We want to sell a small desktop companion robot, an astronaut character, to people who work alone at a desk and to those who buy them gifts. It should hear you, see who is in front of it, talk back, show feelings in light on its face and a mood glow visible from all round, turn its head and roll about the desk. It should look soft and dressed, not like a gadget. Plan on 30,000 a year at a middle price: better than a toy-shop robot, but not a luxury item.

It has to share a desk with a keyboard, so keep it under 270 mm tall and 150 mm across in any direction, and under 600 g. It should run five hours on a charge and charge from an ordinary USB-C lead, whose plug body can be 12.35 by 6.5 mm. It should roll at 0.12 m/s or more and look at least 40 degrees to each side. It must never drive off the desk, and it must stay upright on a 10 degree slope whichever way it faces. People will handle it: a hand may lean on the head, push the face or pull an arm with 50 N, twist the head while it's on, or fold flat whatever sticks out on top. None of that may break it. Expect indoor use with dust and lint. Our repair desk must be able to change the battery with a screwdriver; customers don't need a door for it.

We assemble in house and buy parts from the usual consumer-goods suppliers: toolmakers and moulders, casters, machine shops, sheet metal, springs, rubber, textiles, printing and packaging, and board assembly.

## Design

**What the desk and the hands ask**

I design for 500 g, 4.9 N. The hard cases are not the robot's own motions but hands: 50 N on helmet, visor or arm, and a head twisted against its drive. The other hard case is the desk's edge.

**Rolling, standing and stopping**

1. *Two driven wheels and two skids.* Four driven wheels would scrub in every turn and need a second pair of motors where the ballast and edge sensors go. Balancing on two wheels alone spends power standing still and falls when switched off. Acetal skids 22 mm ahead of and behind the axle sit 0.5 mm off the desk, so both tyres always bear.

2. *N20 gearmotors, 150:1, back to back.* With 3 mm between them they span 65 mm. Plain wheels outboard of the gearboxes would stick out of the rounded belly up to 12 mm above the desk, so the wheels are dished over the gearboxes, for a 58 mm track. A 30 mm tyre at 100 rpm gives π × 0.03 × 100/60 = 0.157 m/s. A 10 degree slope needs 4.9 × sin 10° × 0.015 / 2 = 0.0064 N m per wheel; each motor is rated at 0.03.

3. *Solid motor seats.* Half the weight, 2.45 N at x = 29, levers the motor up against a clamp rib at x = 23.9 with about 3.3 N, and down on a saddle near x = 9 with 0.8 N. Both seats are rigid, so the robot does not settle onto its skids.

4. *Ballast.* Four notched steel plates, 10 g each, lie low in the bowl. With them I estimate the centre of mass at 63 mm; without them it is about 4 mm higher. The weakest tipping line runs from skid to tyre, 22 × 29 / √(22² + 29²) = 17.5 mm from the centre. That gives atan(17.5/63) = 15.5 degrees, less 1.3 for the rock onto a skid.

5. *Six downward infrared sensors.* The middle one at each end leads its skid by 8.8 mm; the others lie outside the tyres' middles and 24 mm ahead or behind. Stopping in 5 mm needs 0.157² / (2 × 0.005) = 2.5 m/s², or 1.2 N at the tyres. Braking that hard puts 1.2 × 63 / 22 = 3.4 N on the leading skid and leaves 1.5 N on the tyres, so grip limits it. The remaining 3.8 mm allows 24 ms to react. The wheels are braked by shorting their windings, because a motor without power coasts.

**A head that may be twisted**

6. *Servo beside a hollow neck.* A head mounted straight on the servo is simpler. But 50 N on the visor, 37 mm above the neck's thrust face, is 1.84 N m, or about 170 MPa in a 4.8 mm plastic spline. So a 20 mm neck tube turns in a flanged acetal bush, and the head's cable runs through it. A 50 N lean on the flange's 204 mm² is 0.25 MPa. Under a side push, the deck's corners meet the torso shell after about 0.3 mm.

7. *A slipping gear.* A 40-tooth pinion drives a sector cut from a 60-tooth gear. The sector is held to the neck by 45 degree detents at radius 9.1 and a 6 N wave spring. With friction of 0.2 it starts to slip at 6 × 1.5 × 9.1 + 6 × 0.2 × 10 = 94 N mm, about 0.09 N m. Bringing the head to 120 degrees/s in 0.1 s takes about 0.0002 kg m² × 21 rad/s² = 0.004 N m, plus friction; the drive is rated at 0.045 and stalls at 0.16 × 1.5 = 0.24. At worst, with 7.2 N on the crests and friction of 0.3, slipping takes 7.2 × 1.86 × 9.1 + 7.2 × 0.3 × 10 = 143 N mm, still under the stall. A twisting hand therefore slips the detents and spares the teeth. Software stops the head at 45 degrees, lugs at 50.

8. *A wire-rope stalk with a pom-pom.* A solid 1.2 mm wire folded round the socket's R5 mouth strains 0.6/5.6 = 11% and stays bent. A 7 × 7 rope of 0.1 mm wires strains 0.05/5.6 = 0.9%, about the elastic limit of hard-drawn wire. The soft ball covers the end.

9. *Fixed arms.* A 50 N pull 50 mm from a shoulder is 2.5 N m, far beyond a 0.16 N m servo. Each arm instead sits on two 4.4 mm pegs 14.5 mm apart. A pull near the hand puts about 127 N on the lower peg, or 127 / (4.4 × 2) = 14 MPa on the shell's wall.

**Face, voice and power**

10. *LED matrices behind a smoked visor.* A screen shows more, but needs more wires through the turning neck; addressable LEDs and the touch sensor share four. Two 4 × 5 matrices give large pixels, each in its own cell of a black mask. Above mid-height the mask's dome backs the visor's flange 0.15 mm behind it, so a push does not rest on the glue alone. Twenty more LEDs light a milky ring at the neck.

11. *Speaker to the rear, microphones in front.* The 40 mm speaker has a closed chamber, which keeps its back wave away from the microphones in the same torso.

12. *A 103450 cell.* 3.7 V × 2 Ah = 7.4 Wh; at an estimated 1.45 W that is 5.1 hours. It lies flat on the centreline, between foam pads that leave it room to swell.

**Making 30,000 a year**

- Shells, frame and clamps: PC-ABS, injection moulded, with 2 mm walls in helmet, torso and bowl. Printing this many large white shells would be too slow and need finishing. Helmet and torso split front from rear, so that visor opening, camera dish and speaker seat lie in the direction of draw.
- Bush, pinion, retainer, skids and antenna socket: moulded acetal, for sliding and snapping. Neck gear: PA6. Visor and light ring: PC.
- Tyres: TPE moulded over ABS wheels.
- Ballast: blanked steel. Buckle: die-cast zinc. Grommet and microphone boots: pressed silicone. Pads: die-cut foam.
- Clothes: polyester, laser-cut or shaped over pads, then sewn. Belt: imitation leather.
- Bought: motors, servo, cell, speaker, camera, radio module, sensors, connectors, wave spring, stalk, pom-pom and 54 thread-forming 2 mm screws.

**Assembly and service**

1. Snap the skids into the bowl from below, then fill it from above: lens, button, ballast, two boards, motors with wheels and plugs, then clamps.
2. Build the face and antenna. Build deck, servo, neck, gear and spring, then close the helmet round the neck plate.
3. Join main board, chassis and head; add cell and cover. Plug in the cell, set this on the bowl, drive four screws from below and plug in the bowl's leads.
4. Fit camera, microphones and arms to the torso front, and the speaker to the rear. Thread the speaker's lead through chamber and grommet before its plug goes on: the plug's 7.75 mm diagonal does not clear the 7.6 mm hole. Plug in both halves, close them and dress the robot.
5. To change the cell, take off the vest, remove four bowl screws, lower the bowl on its looped leads, unplug the cell and remove two cover screws.

**Check against the brief**

- Height under 270 mm: met, 237.5. Any width under 150 mm: met, 131 over the sleeves.
- Mass under 600 g: met by estimate, 500 g.
- Speed 0.12 m/s: met, 0.157. Head 40 degrees: met, 45 each way.
- USB-C plug: met, for square plug bodies too; the opening is 12.8 × 6.8 mm with 0.5 mm corners. A square body's corners lie √(0.275² + 0.35²) = 0.45 mm from the centres of those 0.5 mm radii. Corners of 2.5 mm would pass only bodies rounded by 2 mm or more: a square body's corners would lie √(2.275² + 2.35²) = 3.27 mm from their centres.
- Hear, see, talk and glow: microphones, camera, speaker and an all-round light ring are in the model. Whether the camera, level and 88 mm up, takes in a seated face isn't shown: its angle of view must be worked out, and its seat tilted if that falls short.
- Five hours: to be tested; the 2% margin rests on an estimated power. Above 7.4 / 5 = 1.48 W it needs a larger cell.
- Upright at 10 degrees: to be tested; estimated at 14.
- Never off the desk: to be tested, on dark and glossy desks too. The braking distance is an estimate; if it exceeds 5 mm, the top speed must come down towards 0.12 m/s.
- 50 N on head, face and arm: to be tested; I have checked single sections, not every piece in the path. Motor clamps, deck legs and arm screws must be worked out first.
- Twisted head and folded stalk: to be tested for wear; the rope works near its elastic limit, and past 46 degrees it bends more sharply over the mouth's rim, so pulled down hard it may stay bent. If it does, the socket needs a wider mouth, with its R5 carried round to 90 degrees.
- Dust and lint: to be tested. Overlapping lips guard the neck and arches cover the wheels, but the wheel wells open downward.
- Battery change by screwdriver: to be tested for enough slack in the leads.
- Middle price: not costed. Three drives and 60 colour LEDs are likely to weigh most.

design.py (build123d, millimetres) builds the pieces and their assembly, and ends with product, the parts list, where each made piece names the folder of its shop programs. Its other words: bodies: what moves as one, the first standing still; joins: how the copies of a body hold; joints: a tree, each at 0 in the pose drawn; holds_by: the pair that keeps a setting, or hand, or load; stops: copies that meet at the end of a range; couples: gears, screws, belts and cables; followers: pushed along until they touch; rolls: how it runs on the floor; cables: drawn only; order: each copy with the way it comes from, and how far; show: about six seconds of the product at work; along: threaded on before the wire is fixed; flexes: a piece that bends as the hinge; pushed: stays until it is moved on; in_place: wound, tied or threaded where it sits; carries: the load of its use; yearly: how many are made in a year; spec: the ratings, loads, sizes and flows of such a product; drives: what moves each axis. Part 1 of 3:

FILE: design.py
"""Astronaut desk companion: two wheels, a turning head, pixel eyes, a light ring, a camera, two microphones and a speaker."""
import functools
import math

from build123d import *


# Mouldings and screws
wall, thin, draft, play = 2.0, 1.6, 1.0, 0.15
boss_d, pilot_d, clear_d, well_d, well_floor = 4.6, 1.68, 2.3, 5.0, 3.6  # for 2 mm thread-forming screws
tongue, lead_in, pilot_depth = 1.5, 0.3, 7.5
corner_r, root_r = thin / 2, wall / 4  # inside corners between walls; roots of ribs and lips
board_t = 1.2

# Helmet, visor and eyes
helmet_r, helmet_z = 50, 123
ring_r, ring_low, ring_top = 48.5, 96.6, 101.5
visor_edge = [(0, 161.5), (11, 160.3), (21.5, 155.8), (30, 148.4), (35.6, 139.3), (38, 127.5), (35.4, 118), (28.5, 112.8), (16, 110.6), (0, 110.2)]  # x, z
bevel_w, rim_w, rim_h = 3.0, 7.0, 1.2
visor_lap, visor_gap = 1.8, 0.05
eye_z, eye_pitch, eye_size, eye_inner = 135.2, 5.2, 4.6, 8.4
eye_cell, eye_head = 3.8, 1.0
eye_columns = [(k - 1.5) * eye_pitch for k in range(4)]
eye_middles = [side * (eye_inner - eye_columns[0]) for side in (-1, 1)]
eye_x = [middle + x for middle in eye_middles for x in eye_columns]
eye_rows = [eye_z + k * eye_pitch for k in range(-3, 2)]  # each eye is a matrix of 4 x 5
face_y, mask_y, mask_floor, mask_r, eye_board_y = -30, -12, 106, 40.6, -23.5
screw_circle, lug_x, lug_z, lug_t = 44, 42, 110, 3.2
on_circle = lambda angle: [(side * screw_circle * math.cos(math.radians(angle)), helmet_z + screw_circle * math.sin(math.radians(angle))) for side in (-1, 1)]
helmet_screws = [(x, 0, z) for x, z in on_circle(60)] + [(side * lug_x, lug_t / 2, lug_z) for side in (-1, 1)]  # y: half the gap for a lug
mask_screws = on_circle(5) + on_circle(38)
eye_screws = [(0, eye_rows[0]), (0, eye_rows[-1])]

# Antenna
crown_z = helmet_z + helmet_r
stalk_d, pom_d, pom_z = 1.2, 39, 218
loop_r, ferrule_size, stop_d, stop_l, tie_r, tie_d = 3.0, (3.6, 2.4, 6), 2.6, 3, 5, 0.8
socket_d, socket_depth, mouth_r, mouth_depth = 6.0, 8.5, 5, 3.6
toe_size, toe_gap, toe_root_y = (1.2, 4), 0.3, 5.2  # under the stalk's stop

plate_r, plate_top, ring_play = 46.3, 98.4, 0.55
neck_d, neck_end_d, neck_end = 20, 17, 76.8
deck_low, deck_top, deck_size, deck_corner = 90, 92, (76, 66), 9  # a push on the head brings its corners onto the shell
bush_d, bush_flange, bush_low = 23, 1.2, 84.1
shoulder_z, gear_low, gear_w, gear_hub_d, detent_h = 83.8, 79.8, 3.0, 24, 0.8
module, gear_teeth, sector_teeth, pinion_teeth, backlash = 0.5, 60, 23, 40, 0.1
pinion_web = 1.5
servo_x, servo_z = module * (gear_teeth + pinion_teeth) / 2, 81.7  # z: top of its spline
servo_case, servo_offset, ear_pitch, ear_top, ear_t, spline_d = (12.2, 22.8, 22.5), 5.5, 27.8, -11.6, 2.5, 4.8  # SG90 servo
ear_y = [servo_offset - ear_pitch / 2, servo_offset + ear_pitch / 2]
bracket_z, bracket_t, bracket_screws = servo_z + ear_top, 1.8, [(servo_x, -14.5), (34.6, 12)]
retainer_t, retainer_screws = 1.8, [(-5.4, 0), (5.4, 0)]
head_range, stop_over, stop_half, stop_r, stop_h = 45, 5, 15, (23, 26.2), 4
bush_ribs, bush_key = 8, (2.5, 1.6)
fork_size, fork_slot, deck_fork, plate_fork = (6, 1.6), (0.9, 5), (-19, 0, 63), (0, 21, 106)  # they grip the neck cable; the places are their tips
ring_board_z, ring_board_r, ring_leds, led_circle = 102, (30, 44.6), 20, 39.5
ring_screws = [(33.5 * math.cos(math.radians(a)), 33.5 * math.sin(math.radians(a))) for a in (90, 216, 324)]

# Body
belly_r, waist_z, body_top = 52, 35, 96
bowl_round, ground_gap = 32, 3
camera_z, dish_d, window_d, window_y = 88.4, 12.5, 8.4, -47.2
mic_x, mic_z, mic_slot = 14.2, 93.3, (2.8, 1.0)
lens_z, lens_size, lens_rim = 20, (12.5, 4.2), (0.9, 0.4)  # rim: wide, high
chest_board_y, camera_seat_y, spigot_d, spigot_y = -39.5, -46, 3.2, -41.3
chest_screws = [(-15.5, 84), (15.5, 84)]
camera_w = 8.5  # head of an OV2640 module
body_screws = [(side * x, 0, z) for side in (-1, 1) for x, z in ((46.4, 46), (43.8, 89))]
flange_r, key_w = 46.5, 3
speaker_d, speaker_z, speaker_y, speaker_rim, seat_gap, chamber_y = 40, 67, 41, 2.5, 1.0, 27
speaker_screws = [(x, speaker_z + z) for x in (-18, 18) for z in (-18, 18)]
grille_z, grille_d, grille_pitch, grille_rings = 72, 1.2, 2.3, 5

wheel_d, wheel_w, track, rim_d = 30, 7, 58, 24
axle_z = wheel_d / 2
motor_l, motor_w, motor_h, gearbox_l, can_l, shaft_d, shaft_flat, shaft_l = 31, 12, 10, 9, 15, 3, 2.5, 9  # N20 gearmotor; motor_l includes its encoder
motor_gap, encoder_gap, magnet_d = 3, 1, 9  # between the two encoders' magnets; between a can and its board; across a magnet
motor_x = motor_gap / 2 + motor_l
gearbox_x, can_x = motor_x - gearbox_l, motor_x - gearbox_l - can_l  # their inner ends
clamp_z, clamp_screws, clamp_nip = axle_z + motor_h / 2 + 1, [(17.5, -10.3), (17.5, 10.3)], 0.05
hood_x, hood_t, hood_gap = (0.3, 5.7), 1.2, 0.8  # on each clamp, round the encoder's magnet; x: the ends of its skirts
hood_w, hood_z = magnet_d + 2 * (hood_gap + hood_t), clamp_z + thin - hood_t  # z: under its roof, clear of the encoder's board
wheel_well_x, wheel_well, hub_well_x, hub_well = 30.5, (11.6, 32), 38.2, (8, 9)  # the outer wall keeps the wheel on the shaft
skid_y, skid_d, skid_peg_d, skid_peg_l = 22, 9, 4, 4
skid_lift, skid_barb = 0.5, 0.35  # the skids stand just clear, so that both tyres always bear
ballast_size, ballast_corner, ballast_t, ballast_y, ballast_z, ballast_hole = (41, 14.2), 3, 3.04, 20.5, 9.8, 5.0  # 11 gauge sheet
lead_notch, notch_r = (14, 4), 1.6  # in ballast, pad and belly board: the way for the motors' plugs and leads
low_board_z, low_screws = 16.6, [(-13, ballast_y), (13, ballast_y)]
sensor_size, sensor_r, sensor_angle, sensor_y = (10.2, 5.8, 7), 39, 52, 30.8  # TCRT5000
# At each end one edge sensor leads the skid by 8.8, and two lie outside the tyres' middles and 24 ahead, so that on any heading a sensor is over the edge first
edge_sensors = [(side * (sensor_r * math.sin(math.radians(sensor_angle))), sensor_r * math.cos(math.radians(sensor_angle)), -side * sensor_angle) if side else (0, sensor_y, 0) for side in (-1, 0, 1)]  # x, y, angle
port_z, usb_y, usb_opening = low_board_z + board_t + 1.6, 43.6, (12.8, 6.8)  # clears the body of a USB-C plug, 12.35 x 6.5
button_x, button_d, button_play, switch_travel, switch_y = 13.5, 8, 0.4, 0.2, 35.2
button_travel = button_play + switch_travel
legs, leg_d = [(x, y) for x in (-30, 30) for y in (-28, 28)], 7
posts, post_d, post_z, post_recess = [(x, y) for x in (-24, 24) for y in (-33.4, 33.4)], 8.2, 31, 1.2  # the bowl has its own screws, and comes off alone to free the cell
chassis_low, chassis_top, chassis_r, rib_z = 37.1, 39, 49.3, 33
cell_size, pad_t, pad_squeezed = (34, 52, 10), 2, 1.4  # 103450 cell with its protection board
cover_screws = [(10, 31.5), (-10, -31.5)]
main_z, main_corners, main_screws = 40.5, (-25, -40, 25, 30), [(x, y) for x in (-22, 22) for y in (-27, 27)]
module_at, module_size, coax_at, coax_z = (0, -16.5), (18, 19.2, 3.2), (6, 7.1), 0.8  # ESP32-S3-WROOM-1U and its U.FL socket
flex_at, flex_size = (0, -35.5), (15.2, 5.6, 2)  # Hirose FH12-24S socket
fin_x, fin_size, fin_h, aerial_size = -40.4, (1.4, 11), 27, (9, 24, 0.2)  # carries the radio antenna, clear of cell and ballast
cell_z = main_z - pad_squeezed - cell_size[2]
cable_slots, slot_size = [(x, y) for x in (-31.5, 31.5) for y in (-12, 12)], (11, 19)  # the widest plug passes

# Arms and clothes
arm_x, arm_z, arm_tilt = 49.4, 96, 6.5
arm_elbow, arm_length, arm_sunk = 28.5, 57.5, 6
arm_high = (1.6, 11.5, 10.2)  # at shoulder, elbow and hand
arm_pegs, arm_peg_d = (14.5, 29), 4.4  # along the arm; the second takes the screw
cloth_t, sleeve_t, leather_t = 1.0, 0.5, 1.0
vest_r, vest_taper, hem_r, hem_z, hem_w, strap_z = 52.3, 0.06, 50.7, 23.5, 2.5, 91
stitch_size, stitch_h, stitches, binding_w, binding_h = (1.5, 0.5), 0.2, 72, 2, 0.2
belt_z, belt_w, belt_r = 47.5, 6, 53.4
front_neckline = [(0, 75), (18, 77), (34, 82), (47, 87), (59, strap_z)]  # degrees from the middle, z
back_neckline = [(0, 59), (16, 62), (30, 73), (44, 85), (59, strap_z)]
armhole = [(0, 63), (9, 65), (15, 72), (19, 83), (24, strap_z)]
buckle_size, buckle_bar, buckle_t, tail_r, tail_span = 11, 2.1, 2.4, 55.4, (-3, 15)
keeper_angle, keeper_w = 10, 5

# Sockets on each board: kind, x, y, angle, and the way its plug goes out
SERIES = {"SH": dict(pitch=1.0, ends=2.0, deep=2.9, high=4.25, plug=5.0), "PH": dict(pitch=2.0, ends=3.95, deep=5.0, high=6.6, plug=6.85),
          "ZH": dict(pitch=1.5, ends=1.5, deep=3.7, high=4.0, plug=5.0)}  # JST SH and PH; ZH on the motors' encoders
SOCKETS = {  # on one board only the two wheel motors' sockets are alike, and these have the same pins
    "Main board": {"J1": ("SH15", -21, 13.5, 90, "up"), "J3": ("SH7", 17, -35.5, 180, "up"), "J4": ("SH6", 21.5, -16.5, 270, "up"), "J5": ("SH6", -21.5, -16.5, 90, "up"), "J6": ("PH3", 12.6, 23, 0, "up"),
                   "J7": ("PH2", 1.6, 23, 0, "up"), "J8": ("SH5", -16, -35.5, 180, "up"), "J9": ("SH4", -21.5, -2, 90, "up")},
    "Charge board": {"J2": ("PH3", -12.6, 33, 0, "up"), "J3": ("SH15", 0, 18.5, 0, "side")},
    "Belly board": {"J1": ("SH7", -12, 34, 0, "up")},
    "Chest board": {"J1": ("SH5", 6, -6.5, 180, "up")},
    "Eye board": {"J1": ("SH4", -9, -22, 0, "down"), "J2": ("SH3", 9, -22, 0, "down"), "J3": ("SH2", 0, -8, 0, "down")},
    "Ring board": {"J1": ("PH3", -22, 31.4, 35, "down")},
}

X, Y, Z = Vector(1, 0, 0), Vector(0, 1, 0), Vector(0, 0, 1)
slope = lambda angle=draft: math.tan(math.radians(angle))
across_y = lambda y: Plane.XZ.offset(-y)  # sketch x and z; its normal points to the front


# Features that many pieces share

def peg(at, way, d, length, taper=draft):
    """A round post or core pin, d across at its start, that grows by its draft along the way."""
    place = Plane(origin=at, z_dir=way)
    return Solid.make_cone(d / 2, d / 2 + length * slope(taper), length, place) if taper else Solid.make_cylinder(d / 2, length, place)


def pilot(at, way, depth, d=pilot_d, taper=-0.6):
    """A cored hole with a lead-in at its mouth."""
    return peg(at, way, d, depth, taper) + peg(at, way, d + 2 * lead_in, lead_in, -45)


def block(place, size, length, taper=draft, corner=0):
    """A rib, pocket or pad of that size on the plane, that grows by its draft along the normal."""
    grow = length * slope(taper)
    with BuildPart() as part:
        for rise, more in ((0, 0), (length, grow)):
            with BuildSketch(place.offset(rise)):
                RectangleRounded(size[0] + 2 * more, size[1] + 2 * more, corner + more) if corner else Rectangle(size[0] + 2 * more, size[1] + 2 * more)
        loft(ruled=True)
    return part.part


def turned(points, arc=360, start=0):
    """A profile of (r, z) corners turned about Z; a third number rounds its corner."""
    with BuildPart() as part:
        with BuildSketch(Plane.XZ.rotated((0, 0, start))) as profile:
            Polygon(*[point[:2] for point in points], align=None)
            for r, z, radius in (point for point in points if len(point) == 3):
                fillet(profile.vertices().sort_by_distance((r, z, 0))[0], radius)
        revolve(axis=Axis.Z, revolution_arc=arc)
    return part.part


def inside_corners(shape):
    """The sharp edges where one wall, rib or post meets another in a hollow."""
    faces, corners = {}, ShapeList()
    for face in shape.faces():
        for edge in face.edges():
            faces.setdefault(edge, []).append(face)
    for edge, (first, *second) in faces.items():
        if second:
            at = edge.position_at(0.5)
            a, b = first.normal_at(at), second[0].normal_at(at)
            if a.get_angle(b) > 30 and shape.solid().is_inside(at + (a - b) * 0.03):
                corners.append(edge)
    return corners


def down(x, y, z):
    return Plane(origin=(x, y, z), x_dir=X, z_dir=-Z)


def up(x, y, z):
    return Plane(origin=(x, y, z), x_dir=X, z_dir=Z)


def backward(x, y, z):
    return Plane(origin=(x, y, z), x_dir=X, z_dir=Y)


def forward(x, y, z):
    return Plane(origin=(x, y, z), x_dir=X, z_dir=-Y)


# The skins that the shells are cut from; shells are built in the robot's own frame

def bulge(r, z0, r1, z1):
    """Radius of the arc that is upright at (r, z0) and passes through (r1, z1)."""
    return ((z1 - z0) ** 2 + (r - r1) ** 2) / (2 * (r - r1))


def helmet_radius(z, inset=0):
    arc = helmet_r if z > helmet_z else bulge(helmet_r, helmet_z, ring_r, ring_top)
    return helmet_r - arc + math.sqrt(max((arc - inset) ** 2 - (z - helmet_z) ** 2, 0))


def body_radius(z, inset=0):
    arc = bowl_round if z < waist_z else bulge(belly_r, waist_z, ring_r, body_top)
    return belly_r - arc + math.sqrt(max((arc - inset) ** 2 - (z - waist_z) ** 2, 0))


def section(radius, inset, *levels):
    """Half the section of a round skin: an arc between each two levels, closed to the axis."""
    at = lambda z: (radius(z, inset) if radius(z, inset) > 0.001 else 0, z)
    with BuildSketch(Plane.XZ) as sketch:
        with BuildLine():
            for low, high in zip(levels, levels[1:]):
                ThreePointArc(at(low), at((low + high) / 2), at(high))
            top = [at(levels[-1])] if at(levels[-1])[0] else []
            Polyline(*top, (0, levels[-1]), (0, levels[0]), at(levels[0]))
        make_face()
    return sketch.sketch


helmet_section = lambda inset, low=ring_top: section(helmet_radius, inset, low, helmet_z, crown_z - inset)
torso_section = lambda inset, low=waist_z, high=body_top: section(body_radius, inset, low, high)


def skin(profile):
    with BuildPart() as part:
        revolve(profile, axis=Axis.Z)
    return part.part


@functools.cache
def helmet_skin(inset=0, low=ring_top):
    return skin(helmet_section(inset, low))


@functools.cache
def torso_skin(inset=0, low=waist_z, high=body_top):
    return skin(torso_section(inset, low, high))


@functools.cache
def bowl_skin(inset=0):
    return skin(section(body_radius, inset, ground_gap + inset, waist_z))


def lip(outer, inner, length):
    """The tongue of a front half, or its rebate in the rear half: the band between two sections."""
    band = (outer - inner).faces()[0]
    return [Solid.extrude(face, Y * length) for face in (band, band.mirror(Plane.YZ))]


def tie(x, y, z, way, out, length):
    """The rib from a boss to the wall beside it."""
    return block(Plane(origin=Vector(x, y, z) + out * 4.5, x_dir=out, z_dir=way), (6.4, 1.2), length, 0.7)


def screw_well(x, z, grow=0):
    """The pocket in a rear half that takes a screw's head and the driver."""
    return peg((x, well_floor - min(grow, well_floor), z), Y, well_d + 2 * grow, 36)


def visor_line(grow, inset=None, y=None):
    """The edge of the visor, grown outward: on the helmet's skin at that inset, or flat at y."""
    points = [(x, 0, z) for x, z in visor_edge] + [(-x, 0, z) for x, z in visor_edge[-2:0:-1]]
    edge, line, count = Edge.make_spline([Vector(p) for p in points], periodic=True), [], 36
    for k in range(count):
        ahead = edge.tangent_at(k / count)
        p = edge.position_at(k / count) + Vector(-ahead.Z, 0, ahead.X) * grow
        line.append(Vector(p.X, y if inset is None else -math.sqrt(helmet_radius(p.Z, inset) ** 2 - p.X ** 2), p.Z))
    return Wire([Edge.make_spline(line, periodic=True, parameters=list(range(count + 1)))])


# Head

def antenna_socket_profile(gap=0):
    r, under, low = socket_d / 2 + gap, crown_z - wall - 0.3 + gap, crown_z - socket_depth
    return [(0, low), (r - 0.4, low), (r - 0.3, under - 1.2), (r + 1.5, under - 1.2), (r + 1.5, under - gap), (r, under - gap), (r, crown_z - 1.1), (r + 0.7, crown_z - 0.4), (r + 0.7, crown_z - 0.1 + 9 * gap), (0, crown_z - 0.1 + 9 * gap)]


def rim_draft(r, z, rise):
    """Slopes an open rim toward the inside, so that it leaves the core."""
    return turned([(0, z), (r, z), (r - 3, z + rise), (0, z + rise)])


def make_helmet_front():
    with BuildPart() as shell:
        add(helmet_skin())
        add(Solid.make_loft([visor_line(rim_w, y=-8), visor_line(rim_w, 0.3), visor_line(bevel_w + 0.4, -rim_h), visor_line(1, -rim_h), visor_line(1, y=-60)], ruled=True))  # raised rim
        add([helmet_skin(wall, ring_top - 1), rim_draft(ring_r - 0.2, ring_top, 0.35)], mode=Mode.SUBTRACT)
        add(Solid.make_loft([visor_line(0, y=-5), visor_line(0, wall - 0.6), visor_line(bevel_w + 0.2, -rim_h - 0.4), visor_line(bevel_w + 1.5, y=-70)], ruled=True), mode=Mode.SUBTRACT)  # bevelled opening
        split(bisect_by=Plane.XZ)
    seats = [(x, -gap, z) for x, gap, z in helmet_screws] + [(x, mask_y, z) for x, z in mask_screws]
    with BuildPart() as part:  # bosses, tongue and socket seat
        for x, y, z in seats:
            add(peg((x, y, z), -Y, boss_d - 0.2, 28 + y, 0.7))
            add(tie(x, y, z, -Y, Vector(x, 0, max(z - helmet_z, 0)).normalized(), 26 + y))
        add(helmet_skin(wall - 0.6), mode=Mode.INTERSECT)
        add(shell.part)
        add(lip(helmet_section(wall / 2 + 0.1, ring_top + 3), helmet_section(wall, ring_top + 3), tongue))
        add([pilot(at, -Y, pilot_depth if at[1] > mask_y else 6) for at in seats], mode=Mode.SUBTRACT)
        add([turned(antenna_socket_profile(0.05)), block(backward(0, 0, crown_z), (socket_d + 5, 10), tongue, 0)], mode=Mode.SUBTRACT)
    return part.part


def stalk_toe():
    """A rib whose toe reaches under the stalk's stop, so that a pat on the pom-pom can't push the stalk into the head."""
    top, high = stalk_foot - toe_gap, toe_size[1] + socket_depth
    with BuildPart() as part:
        add(block(backward(0, -tongue, top - toe_size[1] + high / 2), (toe_size[0], high), 36, 0.5))
        with BuildSketch(Plane.YZ), Locations(Pos(toe_root_y, top) * Rot(0, 0, draft)):  # room for the socket
            RectangleRounded(high, high, corner_r, align=(Align.MAX, Align.MIN))
        extrude(amount=wall, both=True, mode=Mode.SUBTRACT)
    return part.part


def make_helmet_rear():
    with BuildPart() as shell:
        add(helmet_skin())
        add([helmet_skin(wall, ring_top - 1), rim_draft(ring_r - 0.2, ring_top, 0.35)], mode=Mode.SUBTRACT)
        split(bisect_by=Plane.XZ, keep=Keep.BOTTOM)
    with BuildPart() as part:
        for x, gap, z in helmet_screws:
            add(peg((x, gap, z), Y, well_d + 2.8, 32))
        add(stalk_toe())
        add(helmet_skin(0.4), mode=Mode.INTERSECT)
        add(shell.part)
        add(lip(helmet_section(wall / 2 - 0.05, ring_top + 2.8), helmet_section(wall + play, ring_top + 2.8), tongue + 0.2), mode=Mode.SUBTRACT)
        for x, gap, z in helmet_screws:
            add([screw_well(x, z), peg((x, 0, z), Y, clear_d, well_floor, 0)], mode=Mode.SUBTRACT)
        add(turned(antenna_socket_profile(0.05)), mode=Mode.SUBTRACT)
    return part.part


def make_visor():
    with BuildPart() as part:
        add(helmet_skin(wall + visor_gap))
        add(helmet_skin(wall + visor_gap + thin, ring_top - 1), mode=Mode.SUBTRACT)
        edge, centre = visor_line(visor_lap, wall), (0, 0, helmet_z)
        rings = [scale(ring, by, about=centre, mode=Mode.PRIVATE) for ring, by in ((visor_line(0, y=-10), 0.7), (edge, 0.9), (edge, 1.05), (visor_line(5, y=-60), 1))]
        add(Solid.make_loft([ring.wire() for ring in rings], ruled=True), mode=Mode.INTERSECT)  # its edge stands square to the dome
    return part.part


def mask_body(inset=0):
    """A flat face, a dome that backs the visor's flange, and a skirt; cut off level above the ring board."""
    dome, r, face, back = helmet_r - wall - thin - 0.2 - inset, mask_r - inset, face_y + inset, mask_y + thin + inset
    on_dome = lambda y: (math.sqrt(dome ** 2 - y ** 2), y)
    knee = -math.sqrt(dome ** 2 - (r - 0.4) ** 2)
    with BuildPart() as part:
        with BuildSketch(Plane.XY.offset(helmet_z)) as profile:
            with BuildLine():
                Polyline(on_dome(knee), (r, back), (0, back), (0, face), on_dome(face))
                ThreePointArc(on_dome(face), on_dome((face + knee) / 2), on_dome(knee))
            make_face()
            fillet(profile.vertices().group_by(Axis.Y)[0].sort_by(Axis.X)[-1], 3.6 - inset)
        revolve(axis=Axis((0, 0, helmet_z), Y))
        split(bisect_by=Plane(origin=(0, mask_y, mask_floor + inset), z_dir=(0, slope(), 1)))
    return part.part


def make_light_mask():  # carries the eye board, and hides all but the two matrices
    with BuildPart() as part:
        add(block(backward(0, -47, mask_floor + 1.15), (56, 1.2), 18, 0.5))  # shelf under the visor
        add(helmet_skin(wall + 0.6), mode=Mode.INTERSECT)
        add(mask_body())
        with BuildSketch(across_y(mask_y)):
            for x, z in mask_screws:
                with Locations(Pos(x, z) * Rot(0, 0, math.degrees(math.atan2(z - helmet_z, x))) * Pos(-2, 0)):
                    SlotCenterToCenter(4, 4.4)
        extrude(amount=-thin)
        add(mask_body(thin), mode=Mode.SUBTRACT)
        fillet(inside_corners(part.part).filter_by_position(Axis.Z, mask_floor + thin - 0.1, mask_floor + 2 * thin), corner_r)  # floor and shelf
        depth = eye_board_y - face_y
        for x in eye_middles:  # a cell for each pixel keeps its light from the next
            add(block(forward(x, eye_board_y, sum(eye_rows) / len(eye_rows)), [line[-1] - line[0] + eye_cell + 2.4 for line in (eye_columns, eye_rows)], depth - 1.3, corner=1.6))
        add([peg((x, eye_board_y, z), -Y, boss_d, depth - 1) for x, z in eye_screws])
        fillet(inside_corners(part.part).filter_by_position(Axis.Y, face_y + thin - 0.1, face_y + thin + 0.1), corner_r)
        add([block(backward(x, face_y, z), (eye_cell, eye_cell), depth, -0.6, 0.4) for x in eye_x for z in eye_rows], mode=Mode.SUBTRACT)
        add([pilot((x, eye_board_y, z), -Y, depth - 1.1) for x, z in eye_screws], mode=Mode.SUBTRACT)
        add([peg((x, mask_y, z), Y, clear_d, thin, 0) for x, z in mask_screws], mode=Mode.SUBTRACT)
    return part.part


def make_eye_lens():  # a row of four diffusing squares, whose light pipes are glued into their cells; z = 0 lies on the mask
    with BuildPart() as part:
        add([block(up(x, 0, 0), (eye_size, eye_size), eye_head, -draft, 0.5) for x in eye_columns])
        add([block(down(x, 0, 0), (eye_cell - 0.2, eye_cell - 0.2), 3, -0.6, 0.4) for x in eye_columns])
        add(block(Plane.XY, (eye_columns[-1] - eye_columns[0], 1.2), 0.8, -draft))  # a thin bridge makes them one moulding
    return part.part


def make_touch_foil():
    with BuildPart() as part:
        add(helmet_skin(wall + 0.02))
        add(helmet_skin(wall + 0.14, ring_top - 1), mode=Mode.SUBTRACT)
        add(block(up(0, -11.5, helmet_z + 30), (30, 12), 25, 0, 3), mode=Mode.INTERSECT)
    return part.part


stalk_foot, ferrule_z = crown_z - socket_depth, pom_z - loop_r - ferrule_size[2]
mouth_z = crown_z - mouth_depth  # where the socket begins to flare


def make_stalk():  # wire rope: its wires of 0.1 stay elastic round the socket's mouth, and both cut ends lie in swaged sleeves
    with BuildPart() as part:
        add(peg((0, 0, stalk_foot), Z, stalk_d, ferrule_z - stalk_foot, 0))
        add([peg((0, 0, stalk_foot), Z, stop_d, stop_l, 0), block(up(0, 0, ferrule_z), ferrule_size[:2], ferrule_size[2] + 0.3, 0, 1)])  # stop and ferrule
        add(Solid.make_torus(loop_r, stalk_d / 2, forward(0, 0, pom_z)))  # the eye
    return part.part


def make_antenna_socket():  # takes the stalk's stop, and its flared mouth keeps the rope from kinking
    bore = stalk_d / 2 + 0.1
    with BuildPart() as part:
        add(turned(antenna_socket_profile()))
        with BuildSketch(Plane.XZ):
            with BuildLine():
                flare = CenterArc((bore + mouth_r, mouth_z), mouth_r, 180, -math.degrees(math.asin(mouth_depth / mouth_r)))
                Polyline(flare @ 1, (0, crown_z), (0, stalk_foot), (bore, stalk_foot), flare @ 0)
            make_face()
        revolve(axis=Axis.Z, mode=Mode.SUBTRACT)
        add(pilot((0, 0, stalk_foot), Z, stop_l, stop_d - 0.05, 0), mode=Mode.SUBTRACT)
    return part.part


def make_pom_tie():  # tied round the pom-pom's core and through the stalk's eye, so that a pull doesn't rest on the glue
    with BuildPart() as part:
        add(Solid.make_torus(tie_r, tie_d / 2, Plane.YZ.shift_origin((0, 0, pom_z + loop_r - stalk_d / 2 - tie_d / 2 + tie_r))))
    return part.part


def make_pom_pom():
    with BuildPart() as part:
        with Locations((0, 0, pom_z)):
            Sphere(pom_d / 2)
        add([peg((0, 0, pom_z), -Z, stalk_d + 0.05, pom_d, 0), block(up(0, 0, ferrule_z), [v + 0.05 for v in ferrule_size[:2]], ferrule_size[2] + 0.4, 0, 1)], mode=Mode.SUBTRACT)
        add(peg((0, -stalk_d / 2 - 0.05, pom_z), Y, 2 * loop_r + stalk_d + 0.1, stalk_d + 0.1, 0), mode=Mode.SUBTRACT)  # filling and glue close round the eye
        add(make_pom_tie(), mode=Mode.SUBTRACT)
    return part.part


def make_light_ring():
    bore, spigot = 44.9, helmet_radius(ring_top, wall) - play
    with BuildPart() as part:
        add(turned([(plate_r + ring_play, ring_low), (ring_r, ring_low), (ring_r - 0.05, ring_top), (spigot, ring_top), (spigot - 0.03, ring_top + 1.5), (spigot - 0.2, ring_top + 1.8), (bore + 0.12, ring_top + 1.8), (bore, plate_top), (plate_r + ring_play, plate_top)]))
        add(block(up(0, plate_r, ring_low), (key_w - 2 * play, 2), plate_top - ring_low, 0))  # key
    return part.part


def detents(grow=0):
    """Two V-teeth under the neck's shoulder, and their notches in the gear."""
    with BuildPart() as part:
        for side in (-1, 1):
            with BuildSketch(across_y(side * (neck_end_d / 2 - 0.5))):
                Polygon((-0.3 - detent_h - grow, shoulder_z), (-0.3 - grow, shoulder_z - detent_h - grow), (0.3 + grow, shoulder_z - detent_h - grow), (0.3 + detent_h + grow, shoulder_z), align=None)
            extrude(amount=-side * (1.6 + 20 * grow))
    return part.part


def stop_lug(middle, z, way):
    """A curved lug that stands on level z, centred on that angle."""
    with BuildPart() as part:
        with BuildSketch(Plane.XY.offset(z)):
            with BuildLine():
                ends = [CenterArc((0, 0), r, middle - stop_half, 2 * stop_half) for r in stop_r]
                for t in (0, 1):
                    Line(ends[0] @ t, ends[1] @ t)
            make_face()
        extrude(amount=stop_h, dir=-Z, taper=draft)
        if way.Z > 0:
            mirror(about=Plane.XY.offset(z), mode=Mode.REPLACE)
    return part.part


def cable_fork(tip, length):
    """A blade whose slotted tip lies on the plane."""
    return block(tip, fork_size, length) - block(tip, (fork_slot[0] + 0.1, 3), fork_slot[1], -draft)


def make_neck_plate():
    r, end, seat = neck_d / 2, neck_end_d / 2, deck_top + bush_flange
    with BuildPart() as part:
        add(turned([(plate_r, ring_low), (plate_r, plate_top), (16.5, plate_top), (13.2, seat + 1.8, corner_r), (r - 1.2, seat + 1.8), (r - 1.7, seat + 1.3), (r - 1.85, shoulder_z + 2.2), (end - 1.6, shoulder_z + 0.8), (end - 1.75, neck_end),
                    (end - lead_in - 0.06, neck_end), (end - 0.06, neck_end + lead_in), (end, shoulder_z), (r - lead_in - 0.08, shoulder_z), (r - 0.08, shoulder_z + lead_in), (r, seat, corner_r), (14, seat), (17.3, ring_low, corner_r),
                    (20.5, ring_low, root_r), (20.6, deck_top + 0.7), (21.7, deck_top + 0.7), (21.8, ring_low, root_r)]))  # disc, hollow neck and lint lip
        add(detents())
        add([stop_lug(90, ring_low, -Z), cable_fork(down(*plate_fork), plate_fork[2] - plate_top)])
        for x, y in retainer_screws:
            add(block(up(math.copysign(abs(x) + 0.3, x), y, neck_end), (4.6, 4), pilot_depth + 1.2, -draft, 1.9))
        for x, y in ring_screws:
            add(peg((x, y, ring_board_z), -Z, boss_d, ring_board_z - plate_top))
        for side in (-1, 1):  # lugs that the helmet's lower screws pass through
            add(block(down(side * (lug_x - 0.3), 0, lug_z + 2.8), (6, lug_t - 0.1), lug_z + 2.8 - plate_top, 0.5))
            add(peg((side * lug_x, -2, lug_z), Y, clear_d, 4, 0), mode=Mode.SUBTRACT)
        fillet([edge for edge in inside_corners(part.part).filter_by_position(Axis.Z, ring_low - 0.1, plate_top + 0.1) if abs(edge.center().X) < lug_x], root_r)  # the light ring bears on the lugs' outer faces
        add([pilot((x, y, neck_end), Z, pilot_depth) for x, y in retainer_screws], mode=Mode.SUBTRACT)
        add([pilot((x, y, ring_board_z), -Z, 6) for x, y in ring_screws], mode=Mode.SUBTRACT)
        add(block(up(0, plate_r, ring_low), (key_w, 2.3), 2, 0), mode=Mode.SUBTRACT)
    return part.part



def gear_outline(teeth, first, count):
    """Involute teeth of 20 degrees; fewer than all of them give a sector that closes at the centre."""
    pitch_r = module * teeth / 2
    base, tip, root = pitch_r * math.cos(math.radians(20)), pitch_r + module, pitch_r - 1.25 * module
    involute = lambda r: math.sqrt(max(r * r / base ** 2 - 1, 0)) - math.acos(min(base / r, 1))
    half = lambda r: (math.pi * module - backlash) / 4 / pitch_r + involute(pitch_r) - involute(r)
    at = lambda r, k, side: (r * math.cos(a := 2 * math.pi * k / teeth + side * half(r)), r * math.sin(a))
    with BuildSketch() as sketch:
        with BuildLine():
            for k in (first + n for n in range(count)):
                ThreePointArc(at(root, k, -1), at(pitch_r, k, -1), at(tip, k, -1))
                Line(at(tip, k, -1), at(tip, k, 1))
                ThreePointArc(at(tip, k, 1), at(pitch_r, k, 1), at(root, k, 1))
                if count == teeth or k < first + count - 1:
                    Line(at(root, k, 1), at(root, k + 1, -1))
            if count < teeth:
                Polyline(at(root, first + count - 1, 1), (0, 0), at(root, first, -1))
        make_face()
    return sketch.sketch


def spline_outline():
    """The 20-tooth output spline of an SG90 servo."""
    with BuildSketch() as sketch:
        Polygon(*[((spline_d / 2 - 0.25 * (k % 2)) * math.cos(k * math.pi / 20), (spline_d / 2 - 0.25 * (k % 2)) * math.sin(k * math.pi / 20)) for k in range(40)], align=None)
    return sketch.sketch


def make_neck_gear():  # turns on the neck's end; the spring holds it in the detents
    with BuildPart() as part:
        extrude(gear_outline(gear_teeth, -(sector_teeth // 2), sector_teeth).moved(Pos(0, 0, gear_low)), amount=gear_w, dir=Z)
        add(peg((0, 0, gear_low), Z, gear_hub_d, shoulder_z - gear_low, -draft))
        add(peg((0, 0, gear_low), Z, neck_end_d + 0.22, shoulder_z - gear_low, 0.5), mode=Mode.SUBTRACT)
        add(detents(0.03), mode=Mode.SUBTRACT)
    return part.part


def make_pinion():  # z = 0 is the top of the spline
    with BuildPart() as part:
        extrude(gear_outline(pinion_teeth, 0.5, pinion_teeth).moved(Pos(0, 0, -2.1)), amount=2.1 + pinion_web, dir=Z)
        add(peg((0, 0, -2.1), Z, module * pinion_teeth - 4.6, 2.1, -3), mode=Mode.SUBTRACT)
        add(peg((0, 0, -2.9), Z, spline_d + 3, 2.9))
        extrude(spline_outline(), amount=3, dir=-Z, mode=Mode.SUBTRACT)
        add(peg((0, 0, 0), Z, clear_d, 2, 0), mode=Mode.SUBTRACT)
    return part.part


# The spring gives 6 N as fitted and 7.2 N on the detents' crests. With flanks of 45 degrees at r 9.1 and its own face at r 10, the head starts to slip at
# 0.09 N m (friction 0.2) and is clear at 0.14 N m at most (friction 0.3): twice what it needs, and well under the 0.24 N m at which the servo stalls.
def make_clutch_spring():  # crest-to-crest wave spring, at its fitted length
    with BuildPart() as part:
        add(turned([(8.8, 0), (11.2, 0), (11.2, gear_low - neck_end), (8.8, gear_low - neck_end)]))
    return part.part


def make_retainer():
    with BuildPart() as part:
        with BuildSketch():
            Circle(gear_hub_d / 2)
            SlotOverall(12, 6.2, rotation=90, mode=Mode.SUBTRACT)  # for the neck cable
            with Locations(*retainer_screws):
                Circle(clear_d / 2, mode=Mode.SUBTRACT)
        extrude(amount=retainer_t)
        add(turned([(11.4, retainer_t), (12, retainer_t), (12, retainer_t + 0.8), (11.4, retainer_t + 0.8)]))  # centres the spring
    return part.part


def make_neck_bush():  # its flange is the thrust washer, keyed to the deck and trapped under the neck; z = 0 lies on the deck
    r, outer, low, rib_d = neck_d / 2 + 0.11, bush_d / 2 - play, bush_low - deck_top, 0.9
    with BuildPart() as part:
        add(turned([(r - 0.03, low), (outer - lead_in - 0.07, low), (outer - 0.07, low + lead_in), (outer, 0), (13.6, 0), (13.6, bush_flange), (r + corner_r + 0.04, bush_flange), (r + 0.04, bush_flange - corner_r)]))  # its mouth clears the neck's rounded root
        with PolarLocations(bush_d / 2 + 0.05 - rib_d / 2, bush_ribs, 180 / bush_ribs):  # crush ribs take up the bore's scatter without closing the bearing
            add(peg((0, 0, 0), -Z, rib_d, -low - 1, -0.5))
        add(block(down(0, (outer + bush_d / 2 + bush_key[1]) / 2 - 0.1, 0), (bush_key[0], bush_key[1] + 2 * play), 1, -draft))
    return part.part


def make_neck_deck():
    with BuildPart() as part:
        add(block(up(0, 0, deck_low), [v + 2 * wall for v in deck_size], deck_top - deck_low, 0))
        add(peg((0, 0, bush_low + 0.2), Z, bush_d + 3.6, deck_low - bush_low))
        add(cable_fork(Plane(origin=deck_fork, x_dir=Y, z_dir=Z), deck_low - deck_fork[2]))
        for x, y in legs:
            out = Vector(x, y, 0)
            add(peg((x, y, chassis_top), Z, leg_d, deck_low - chassis_top))
            add(block(Plane(origin=out * 0.62 + Z * (bush_low + 0.3), x_dir=out, z_dir=Z), (out.length * 0.66, wall), deck_low - bush_low - 0.3))
        for x, y in bracket_screws:
            add(peg((x, y, bracket_z + bracket_t), Z, boss_d, deck_low - bracket_z - bracket_t))
        fillet(inside_corners(part.part).filter_by_position(Axis.Z, bush_low + 1, deck_top), wall / 2)
        add(block(down(0, 0, deck_top), deck_size, deck_top - chassis_top, 0, deck_corner), mode=Mode.INTERSECT)  # its outline
        add(turned([(18.5, deck_top), (19.8, deck_top), (19.7, ring_low - 0.7), (18.6, ring_low - 0.7)]))  # lint lip
        add([stop_lug(90 + side * (head_range + stop_over + 2 * stop_half), deck_top, Z) for side in (-1, 1)])
        fillet(inside_corners(part.part).group_by(Axis.Z)[-1], root_r)
        for x, y in bracket_screws:
            add([pilot((x, y, bracket_z + bracket_t), Z, pilot_depth), peg((x, y, bracket_z + bracket_t + pilot_depth + 1.5), Z, 2.2, 12)], mode=Mode.SUBTRACT)
        for x, y in legs:
            add([pilot((x, y, chassis_top), Z, pilot_depth), peg((x, y, chassis_top + pilot_depth + 1.5), Z, leg_d - 2.8, 45)], mode=Mode.SUBTRACT)
        fillet(inside_corners(part.part).filter_by_position(Axis.Z, chassis_top + pilot_depth + 1, chassis_top + pilot_depth + 2), corner_r)  # the legs' floors
        add([peg((0, 0, deck_top), -Z, bush_d, 9, -0.5), peg((0, 0, deck_top), -Z, bush_d + 2 * lead_in, 2 * lead_in, -45)], mode=Mode.SUBTRACT)
        add(block(down(0, bush_d / 2, deck_top), (bush_key[0] + 2 * play, 2 * (bush_key[1] + play)), 1.2, -draft), mode=Mode.SUBTRACT)
    return part.part


def make_servo_bracket():
    with BuildPart() as part:
        with BuildSketch(Plane.XY.offset(bracket_z)):
            with Locations((servo_x + 2.3, 2.2)):
                RectangleRounded(21.4, 40.4, 3)
            with Locations((servo_x, servo_offset)):
                Rectangle(servo_case[0] + 2 * play, servo_case[1] + 2 * play, mode=Mode.SUBTRACT)
            with Locations(*bracket_screws):
                Circle(clear_d / 2, mode=Mode.SUBTRACT)
        extrude(amount=bracket_t)
        for y in ear_y:
            add(peg((servo_x, y, bracket_z + 6.3), -Z, 4.2, 6.3 - bracket_t))
            add(pilot((servo_x, y, bracket_z), Z, 6.3), mode=Mode.SUBTRACT)
        for x, y in bracket_screws:  # sockets for the deck's posts
            add(turned([(boss_d / 2 + 0.1, 0), (3.3, 0), (3.3, 1.2), (boss_d / 2 + 0.3, 1.2)]).moved(Pos(x, y, bracket_z + bracket_t)))
    return part.part


def make_servo_case():  # z = 0 is the top of the spline
    with BuildPart() as part:
        add(block(down(0, servo_offset, -7.4), servo_case[:2], servo_case[2], 0, 0.8))
        add(block(down(0, servo_offset, ear_top), (servo_case[0], 32.3), ear_t, 0, 0.8))
        add([peg((0, 0, -7.4), Z, 11.6, 4.2, 0), peg((0, 6.2, -7.4), Z, 5.5, 4.2, 0)])
        add([peg((0, y, ear_top), -Z, 2.2, ear_t, 0) for y in ear_y] + [peg((0, 0, -3.2), -Z, 4.1, 4, 0)], mode=Mode.SUBTRACT)
    return part.part


def make_servo_output():
    with BuildPart() as part:
        extrude(spline_outline(), amount=3.1, dir=-Z)
        add(peg((0, 0, -3.1), -Z, 4, 4.1, 0))
        add(peg((0, 0, 0), -Z, pilot_d, 5.5, 0), mode=Mode.SUBTRACT)
    return part.part


# Body

arm_place = Pos(arm_x, 0, arm_z) * Rot(0, 90 - arm_tilt, 0)  # the arm's x runs down its length, its z outward
arm_places = [arm_place, Rot(0, 0, 180) * arm_place]
arm_gap = lambda s: (at := (arm_place * Pos(s, 0, 0)).position).X - body_radius(at.Z)  # from the arm's back to the body


def torso_half(keep):
    """A plain half with the flange that slides in between bowl and chassis."""
    with BuildPart() as part:
        add(torso_skin())
        add([torso_skin(wall, chassis_low - 0.1, body_top + 1), rim_draft(ring_r - 0.2, body_top, -0.35)], mode=Mode.SUBTRACT)
        add(turned([(0, waist_z), (belly_r - 0.3, waist_z), (flange_r, waist_z + 0.3), (flange_r, chassis_low - 0.25 - lead_in), (flange_r + lead_in, chassis_low - 0.25),
                    (body_radius(chassis_low - 0.1, wall), chassis_low - 0.1), (0, chassis_low - 0.1)]), mode=Mode.SUBTRACT)  # the flange's chamfer clears the rounded root of the chassis's rib
        fillet(inside_corners(part.part), corner_r)
        split(bisect_by=Plane.XZ, keep=keep)
    return part.part


def arm_holes():
    return [peg((s, 0, 0), -Z, arm_peg_d + 0.1, 7, 0).moved(place) for s in arm_pegs for place in arm_places]


def arm_mouths():
    """Level slots through the tongue: their jaws reach past the pegs' middles, so that an arm hangs in the front half, behind its washer, while the body is closed."""
    return [block(Plane(origin=(s, 0, -3.5), x_dir=X, z_dir=way), (arm_peg_d + 0.02, 7), tongue + 0.5).moved(place) for s in arm_pegs for place, way in zip(arm_places, (Y, -Y))]


def camera_recess():
    front = -body_radius(camera_z)
    return [peg((0, window_y, camera_z), -Y, window_d + 0.1, 4, 0), Solid.make_cone(window_d / 2, dish_d / 2 + 1.7, window_y - 1 - front + 1, forward(0, window_y - 1, camera_z))]


def make_body_front():
    with BuildPart() as part:  # bosses, tongue and seats
        for x, y, z in body_screws:
            add([peg((x, y, z), -Y, boss_d - 0.2, 30, 0.7), tie(x, y, z, -Y, X * math.copysign(1, x), 26)])
        add([peg((x, chest_board_y, z), -Y, boss_d, 10) for x, z in chest_screws])
        add([peg((side * mic_x, spigot_y, mic_z), -Y, spigot_d, 8, 0.5) for side in (-1, 1)])
        add(block(forward(0, chest_board_y - 1, camera_z), (camera_w + 2.7, camera_w + 2.7), 10, 0.5, 1.5))
        add(torso_skin(wall - 0.6), mode=Mode.INTERSECT)
        add(torso_half(Keep.TOP))
        add(lip(torso_section(wall / 2 + 0.1, chassis_low + 2, body_top - 0.5), torso_section(wall, chassis_low + 2, body_top - 0.5), tongue))
        add([pilot(at, -Y, pilot_depth) for at in body_screws] + [pilot((x, chest_board_y, z), -Y, 5.4) for x, z in chest_screws], mode=Mode.SUBTRACT)
        add(camera_recess() + [peg((0, camera_seat_y, camera_z), -Y, 5.5, 2, 0)], mode=Mode.SUBTRACT)
        add([block(backward(0, camera_seat_y, camera_z), (camera_w + 0.1, camera_w + 0.1), 6, 0.5, 0.3),  # the pocket centres the camera on its window
             block(backward(0, chest_board_y - 1 - lead_in, camera_z), (camera_w + 0.2, camera_w + 0.2), lead_in, 45, 0.35)], mode=Mode.SUBTRACT)
        for side in (-1, 1):
            add(block(forward(side * mic_x, -45.6, mic_z), mic_slot, 3, 0, 0.45), mode=Mode.SUBTRACT)
            add(peg((side * mic_x, spigot_y, mic_z), -Y, 0.95, 5, 0), mode=Mode.SUBTRACT)
        add(block(forward(0, -flange_r + 1, waist_z + 1), (key_w, 4), 3.2, 0), mode=Mode.SUBTRACT)  # notch for the chassis's key
        add(arm_holes() + arm_mouths(), mode=Mode.SUBTRACT)
    return part.part


def make_body_rear():
    with BuildPart() as part:
        add([peg(at, Y, well_d + 2.8, 34) for at in body_screws])
        add([peg((x, speaker_y - speaker_rim + 1, z), Y, boss_d, 10) for x, z in speaker_screws])
        add(peg((0, speaker_y + seat_gap, speaker_z), Y, speaker_d - 0.6, 10))
        add(peg((0, speaker_y + seat_gap, speaker_z), Y, speaker_d - 4.2, 10, -draft), mode=Mode.SUBTRACT)
        add(torso_skin(0.4), mode=Mode.INTERSECT)
        add(torso_half(Keep.BOTTOM))
        fillet(inside_corners(part.part).filter_by_position(Axis.Y, speaker_y, belly_r), root_r)  # the speaker's seat and bosses
        add(lip(torso_section(wall / 2 - 0.05, chassis_low + 1.8), torso_section(wall + play, chassis_low + 1.8), tongue + 0.2), mode=Mode.SUBTRACT)
        for x, y, z in body_screws:
            add([screw_well(x, z), peg((x, y, z), Y, clear_d, well_floor, 0)], mode=Mode.SUBTRACT)
        add([pilot((x, speaker_y - speaker_rim + 1, z), Y, 5) for x, z in speaker_screws], mode=Mode.SUBTRACT)
        with BuildSketch(across_y(belly_r)), Locations((0, grille_z)):
            Circle(grille_d / 2)
            for ring in range(1, grille_rings + 1):
                with PolarLocations(ring * grille_pitch, 6 * ring):
                    Circle(grille_d / 2)
        extrude(amount=7, mode=Mode.SUBTRACT)
        add(arm_holes(), mode=Mode.SUBTRACT)
    return part.part


def disc(outer, inner, height):
    with BuildPart() as part:
        with BuildSketch():
            Circle(outer / 2)
            if inner:
                Circle(inner / 2, mode=Mode.SUBTRACT)
        extrude(amount=height)
    return part.part


window_size, window_t, seal_size, gasket_size = window_d - 0.4, 1.0, (camera_w - 0.1, 5, 1.5), (speaker_d, speaker_d - 6, 1.5)  # foam as cut, before it is squeezed to 1


def make_camera_window():
    return disc(window_size, 0, window_t)


def make_camera_seal():
    return disc(*seal_size)


def make_speaker_gasket():
    return disc(*gasket_size)


def make_camera():  # the chest board presses it onto its seal; its flex leaves downward
    with BuildPart() as part:
        add(block(Plane.XY, (camera_w, camera_w), 3.2, 0, 0.5))
        add(peg((0, 0, 3.2), Z, 8, chest_board_y - camera_seat_y - 4.2, 0))
        add(peg((0, 0, chest_board_y - camera_seat_y - 1), -Z, 3.4, 0.6, -50), mode=Mode.SUBTRACT)
    return part.part


def make_microphone_boot():  # z = 0 lies on the board; drawn 0.4 longer than it sits
    floor = chest_board_y - spigot_y + 0.4
    with BuildPart() as part:
        add(turned([(0.7, 0), (2.5, 0), (2.5, floor + 1.9), (spigot_d / 2 + 0.2, floor + 1.9), (spigot_d / 2, floor + 1.6), (spigot_d / 2, floor), (0.7, floor)]))
    return part.part


def make_speaker():  # z = 0 is its front
    r = speaker_d / 2
    with BuildPart() as part:
        add(turned([(0, 1.2), (5, 2.2), (r - 3, 0.6), (r - 3, 0), (r, 0), (r, speaker_rim), (r - 2.2, speaker_rim), (11, 4), (11, 7), (0, 7)]))
    return part.part


chamber_hole, grommet_d, grommet_lip, speaker_lead_d = (-11, speaker_z + 6), 7.6, 0.8, 0.9


def make_grommet():  # threaded on the speaker's lead before the plug is crimped; it seals and holds the lead. z = 0 lies on the chamber's back
    r = grommet_d / 2 + 0.05
    with BuildPart() as part:
        add(turned([(0, -thin - grommet_lip), (r - 0.2, -thin - grommet_lip), (r + 0.5, -thin - 0.3), (r + 0.5, -thin), (r, -thin), (r, 0), (r + 0.9, 0), (r + 0.9, grommet_lip), (0, grommet_lip)]))
        add([peg((0, side * 0.6 * speaker_lead_d, grommet_lip), -Z, speaker_lead_d - 0.1, thin + 2 * grommet_lip, 0) for side in (-1, 1)], mode=Mode.SUBTRACT)
    return part.part


def make_speaker_chamber():
    r, seat, depth = speaker_d / 2, speaker_y - speaker_rim, speaker_y - 0.5 - chamber_y
    with BuildPart() as part:
        add(peg((0, chamber_y, speaker_z), Y, 2 * (r + 0.5), seat - chamber_y - thin))
        fillet(part.edges().group_by(Axis.Y)[0], corner_r + thin)
        add(peg((0, seat - thin, speaker_z), Y, 2 * (r + play + thin), speaker_y - 0.5 - seat + thin))
        with BuildSketch(across_y(seat + 1)):
            for x, z in speaker_screws:
                with Locations(Pos(x, z) * Rot(0, 0, math.degrees(math.atan2(z - speaker_z, x))) * Pos(-2, 0)):
                    SlotCenterToCenter(4, 5.4)
        extrude(amount=thin)
        add(peg((0, chamber_y + thin, speaker_z), Y, 2 * (r + 0.5 - thin), depth), mode=Mode.SUBTRACT)
        floor, step, ears = inside_corners(part.part).group_by(Axis.Y)[:3]
        fillet(floor + step, corner_r)
        fillet(ears, root_r)
        add(peg((0, seat, speaker_z), Y, 2 * (r + play), 3), mode=Mode.SUBTRACT)
        add([peg((x, seat + 1, z), -Y, clear_d, thin, 0) for x, z in speaker_screws], mode=Mode.SUBTRACT)
        add(peg((chamber_hole[0], chamber_y, chamber_hole[1]), Y, grommet_d, thin, 0), mode=Mode.SUBTRACT)
    return part.part


def make_radio_antenna():  # z = 0 lies on the chassis's fin
    with BuildPart() as part:
        add(block(Plane.XY, aerial_size[:2], aerial_size[2], 0, 1))
    return part.part


def make_radio_module():  # z = 0 lies on the board
    with BuildPart() as part:
        add(block(Plane.XY, module_size[:2], module_size[2], 0))
        add(block(up(coax_at[0] + 0.5, coax_at[1], coax_z), (6, 6), module_size[2], 0), mode=Mode.SUBTRACT)
        add(peg((*coax_at, coax_z), Z, 2, 1.25, 0))  # U.FL socket
    return part.part


def make_antenna_plug():  # U.FL; z = 0 is the foot of its socket
    with BuildPart() as part:
        add([peg((0, 0, 0.4), Z, 2.8, 2, 0), block(up(0, 1.6, 1.3), (1.6, 3.2), 1.1, 0)])
        add(peg((0, 0, 0), Z, 1.96, 1.25, 0), mode=Mode.SUBTRACT)
    return part.part

def make_flex_socket():  # its mouth faces -y
    with BuildPart() as part:
        add(block(Plane.XY, flex_size[:2], flex_size[2], 0))
        add(block(backward(0, -flex_size[1] / 2, 0.8), (12.6, 0.4), 3.5, 0), mode=Mode.SUBTRACT)
    return part.part


# Base

sides = [Rot(0, 0, 0), Rot(0, 0, 180)]
sensor_places = [side * Pos(x, y, low_board_z) * Rot(0, 0, angle) for side in sides for x, y, angle in edge_sensors]


def lens_pill(grow, y=-40):
    return block(forward(0, y, lens_z), (lens_size[0] + 2 * grow, lens_size[1] + 2 * grow), 14, -0.5, lens_size[1] / 2 + grow - 0.05)


def rear_openings(grow=0, length=14):
    return [block(backward(0, 38, port_z), [v + 2 * grow for v in usb_opening], length, 0.5, 0.5), peg((button_x, 34, port_z), Y, button_d + 0.3 + 2 * grow, length + 4, 0.5)]


def bowl_well(x, y, grow=0):
    return peg((x, y, post_z - wall + grow), -Z, well_d + 2 * grow, 28)


def can_section(grow=0):
    """The flat-sided can of an N20 motor."""
    with BuildSketch() as sketch:
        Circle(motor_w / 2 + grow)
        Rectangle(2 * motor_w, motor_h, mode=Mode.INTERSECT)
    return sketch.sketch


def make_bowl():
    with BuildPart() as part:  # all but the skin and the belly light
        add([peg((x, y, post_z + post_recess), -Z, post_d, 28) for x, y in posts])
        for s in (-1, 1):
            add([block(down(s * x, 0, clamp_z), [v + 2.8 for v in size], 18, draft, 2.4) for x, size in ((wheel_well_x, wheel_well), (hub_well_x, hub_well))])
            for x, width in ((can_x + 0.1, 1.6), (gearbox_x - 0.6, 1.4)):  # saddles; encoder board and gearbox stop against them
                add(block(down(s * x, 0, axle_z), (width, motor_w + 3), 12))
            add([peg((s * x, y, clamp_z), -Z, boss_d - 0.2, 17) for x, y in clamp_screws])
            for x, y in low_screws:
                add([peg((x, s * y, low_board_z), -Z, boss_d - 0.2, 14), block(down(x, s * y, ballast_z), (11, 1.2), 7)])
            add(peg((0, s * skid_y, ground_gap + skid_peg_l), -Z, skid_peg_d + 3, 5))
        add(bowl_skin(0.4), mode=Mode.INTERSECT)
        add(bowl_skin() - bowl_skin(wall))
        for s in (-1, 1):
            add(peg((0, s * skid_y, ground_gap), Z, skid_d + 0.6, 1.5, 0))
            add(pilot((0, s * skid_y, ground_gap), Z, skid_peg_l, skid_peg_d + 0.25, -0.5), mode=Mode.SUBTRACT)
            add([block(down(s * x, 0, clamp_z), size, 19, -draft, 1) for x, size in ((wheel_well_x, wheel_well), (hub_well_x, hub_well))], mode=Mode.SUBTRACT)
            add([block(up(s * (gearbox_x + 1.95), 0, axle_z - motor_h / 2), (4, motor_w + 0.1), motor_h + 2, 0.5), block(up(s * gearbox_x, 0, axle_z), (6, motor_w + 0.4), motor_h, 2)], mode=Mode.SUBTRACT)
            add([pilot((s * x, y, clamp_z), -Z, 6) for x, y in clamp_screws] + [pilot((x, s * y, low_board_z), -Z, 8) for x, y in low_screws], mode=Mode.SUBTRACT)
        add([block(Plane(place).offset(2 - low_board_z), (sensor_size[0] + 0.3, sensor_size[1] + 0.3), 13, 0.5, 0.5) for place in sensor_places], mode=Mode.SUBTRACT)
        extrude((Plane.YZ * Pos(0, axle_z) * can_section(0.02)).faces(), amount=gearbox_x + 0.5, both=True, mode=Mode.SUBTRACT)
        for x, y in posts:
            add([bowl_well(x, y), peg((x, y, post_z), -Z, clear_d, wall, 0), pilot((x, y, post_z + post_recess), -Z, post_recess, boss_d + 0.3)], mode=Mode.SUBTRACT)
        add([block(forward(0, -42, lens_z), (lens_size[0] + 0.1, lens_size[1] + 0.1), 10, 0.5, lens_size[1] / 2)] + rear_openings(), mode=Mode.SUBTRACT)
    return part.part


def make_belly_lens():
    with BuildPart() as flange:
        add(lens_pill(1.4))
        add(bowl_skin(wall + 0.05), mode=Mode.INTERSECT)
    with BuildPart() as part:
        add(lens_pill(0))
        add(bowl_skin(-0.2 - lens_rim[1]), mode=Mode.INTERSECT)
        add(block(backward(0, -belly_r, lens_z), [v - 2 * lens_rim[0] for v in lens_size], 8, -draft, lens_size[1] / 2 - lens_rim[0] - 0.05) - bowl_skin(-0.2), mode=Mode.SUBTRACT)  # leaves a raised rim
        add(flange.part)
        add(bowl_skin(wall + 1.2), mode=Mode.SUBTRACT)
    return part.part


plunger_y = switch_y + 2.4


def make_button():
    with BuildPart() as flange:
        add(peg((button_x, 34, port_z), Y, button_d + 2.6, 14, 0))
        add(bowl_skin(wall), mode=Mode.INTERSECT)
    with BuildPart() as part:
        add(peg((button_x, 34, port_z), Y, button_d + 0.1, 16, -0.5))
        add(bowl_skin(-button_travel), mode=Mode.INTERSECT)
        add(flange.part)
        add(bowl_skin(wall + 1), mode=Mode.SUBTRACT)
        add(peg((button_x, plunger_y + button_play, port_z), Y, 2.4, 5.8))
    return part.part


def make_switch_body():  # side-push tactile switch; z = 0 lies on the board
    with BuildPart() as part:
        add(block(Plane.XY, (4.5, 3.2), 3.3, 0))
        add(peg((0, 1.6, 1.6), -Y, 1.9, 1.2 + switch_travel, 0), mode=Mode.SUBTRACT)
    return part.part


def make_switch_plunger():
    with BuildPart() as part:
        add(peg((0, plunger_y - switch_y, 1.6), -Y, 1.8, 2, 0))
    return part.part


def make_usb_socket():  # USB Type-C receptacle, 8.94 x 3.26 with a mouth of 8.34 x 2.56
    with BuildPart() as part:
        add(block(forward(0, 0, 1.63), (8.94, 3.26), 7.3, 0, 1.4))
        add(block(forward(0, 0, 1.63), (8.34, 2.56), 6.2, 0, 1.2), mode=Mode.SUBTRACT)
        add(block(forward(0, -1, 1.63), (6.69, 0.7), 5.5, 0))
    return part.part


def make_edge_sensor():
    with BuildPart() as part:
        add(block(down(0, 0, 0), sensor_size[:2], sensor_size[2] - 1.6, 0, 0.6))
        with Locations((-2.75, 0, 1.6 - sensor_size[2]), (2.75, 0, 1.6 - sensor_size[2])):
            Sphere(1.5)
    return part.part


def make_skid():  # snaps into the bowl, on which z = 0 lies
    r, p, sole, catch = skid_d / 2, skid_peg_d / 2, skid_lift - ground_gap, skid_peg_l + 0.2
    with BuildPart() as part:
        with BuildSketch(Plane.XZ) as profile:
            Polygon((0, sole), (r, sole), (r, 0), (p, 0), (p, catch), (p + 0.1 + skid_barb, catch), (p + 0.1 + skid_barb, catch + 0.3), (p - 0.2, catch + 1.6), (0, catch + 1.6), align=None)
            fillet(profile.vertices().group_by(Axis.Y)[0].sort_by(Axis.X)[-1], 2)
        revolve(axis=Axis.Z)
        add([block(up(0, 0, 0), (skid_d, 1.6), 7, 0), *(block(up(side * 2.3, 0, 0), (2, skid_d), 7, 0) for side in (-1, 1))], mode=Mode.SUBTRACT)
    return part.part


def ballast_corners():
    """x, y and radius of each corner; both long edges are notched, so that a plate fits either way round."""
    end, edge, notch = ballast_size[0] / 2, ballast_size[1] / 2, lead_notch[0] / 2
    quarter = [(end, edge, ballast_corner), (notch, edge, notch_r), (notch, edge - lead_notch[1], notch_r)]
    half = quarter + [(-x, y, radius) for x, y, radius in quarter[::-1]]
    return half + [(-x, -y, radius) for x, y, radius in half]


def ballast_outline():
    with BuildSketch() as sketch:
        Polygon(*[(x, y) for x, y, radius in ballast_corners()], align=None)
        for x, y, radius in ballast_corners():
            fillet(sketch.vertices().sort_by_distance((x, y, 0))[0], radius)
        with Locations(*[(x, 0) for x, y in low_screws]):
            Circle(ballast_hole / 2, mode=Mode.SUBTRACT)
    return sketch.sketch


def make_ballast():
    with BuildPart() as part:
        extrude(ballast_outline(), amount=ballast_t)
    return part.part


ballast_pad_t, cell_pad_size, cell_pad_corner = 1.0, (28, 42), 3


def make_ballast_pad():  # keeps the steel off the board and stops it rattling
    with BuildPart() as part:
        extrude(ballast_outline(), amount=ballast_pad_t)
    return part.part


def shaft_section(shrink=0):
    with BuildSketch() as sketch:
        Circle(shaft_d / 2 - shrink)
        with Locations((0, shaft_flat - shaft_d / 2 - shrink)):
            Rectangle(shaft_d, 1, align=(Align.CENTER, Align.MIN), mode=Mode.SUBTRACT)
    return sketch.sketch


encoder_z, motor_plug = -gearbox_l - can_l - encoder_gap, "ZH6"
motor_socket = Plane(origin=(-7, 0, encoder_z - board_t - SERIES["ZH"]["deep"] / 2), x_dir=Y, z_dir=-X).location  # its mouth lies at the encoder board's edge


def make_gearmotor():  # z = 0 is its front face
    with BuildPart() as part:
        add(block(down(0, 0, 0), (motor_w, motor_h), gearbox_l, 0))
        extrude(can_section(), amount=gearbox_l + can_l, dir=-Z)
        add([peg((0, 0, encoder_z), Z, 5, encoder_gap, 0), peg((0, 0, 0), Z, 4, 0.6, 0)])  # rear bearing and front bush
        add([block(down(-2.5, 0, encoder_z), (17, 12), board_t, 0, 1), make_socket(motor_plug).moved(motor_socket)])  # encoder board and its six-pin socket
        add([block(down(2.4, y, encoder_z - board_t), (1.6, 2.9), 1.1, 0) for y in (-2.4, 2.4)])  # Hall chips
        add([peg((0, 0, -motor_l), Z, magnet_d, 3, 0), peg((0, 0, -motor_l), Z, 1, motor_l + encoder_z, 0)])  # magnet disc on the rear shaft
        add(peg((0, 0, 0.6), -Z, shaft_d + 0.06, 6.6, 0), mode=Mode.SUBTRACT)
    return part.part


def make_motor_shaft():
    with BuildPart() as part:
        add(peg((0, 0, -6), Z, shaft_d, 7, 0))
        extrude(shaft_section(), amount=shaft_l, dir=Z)
    return part.part
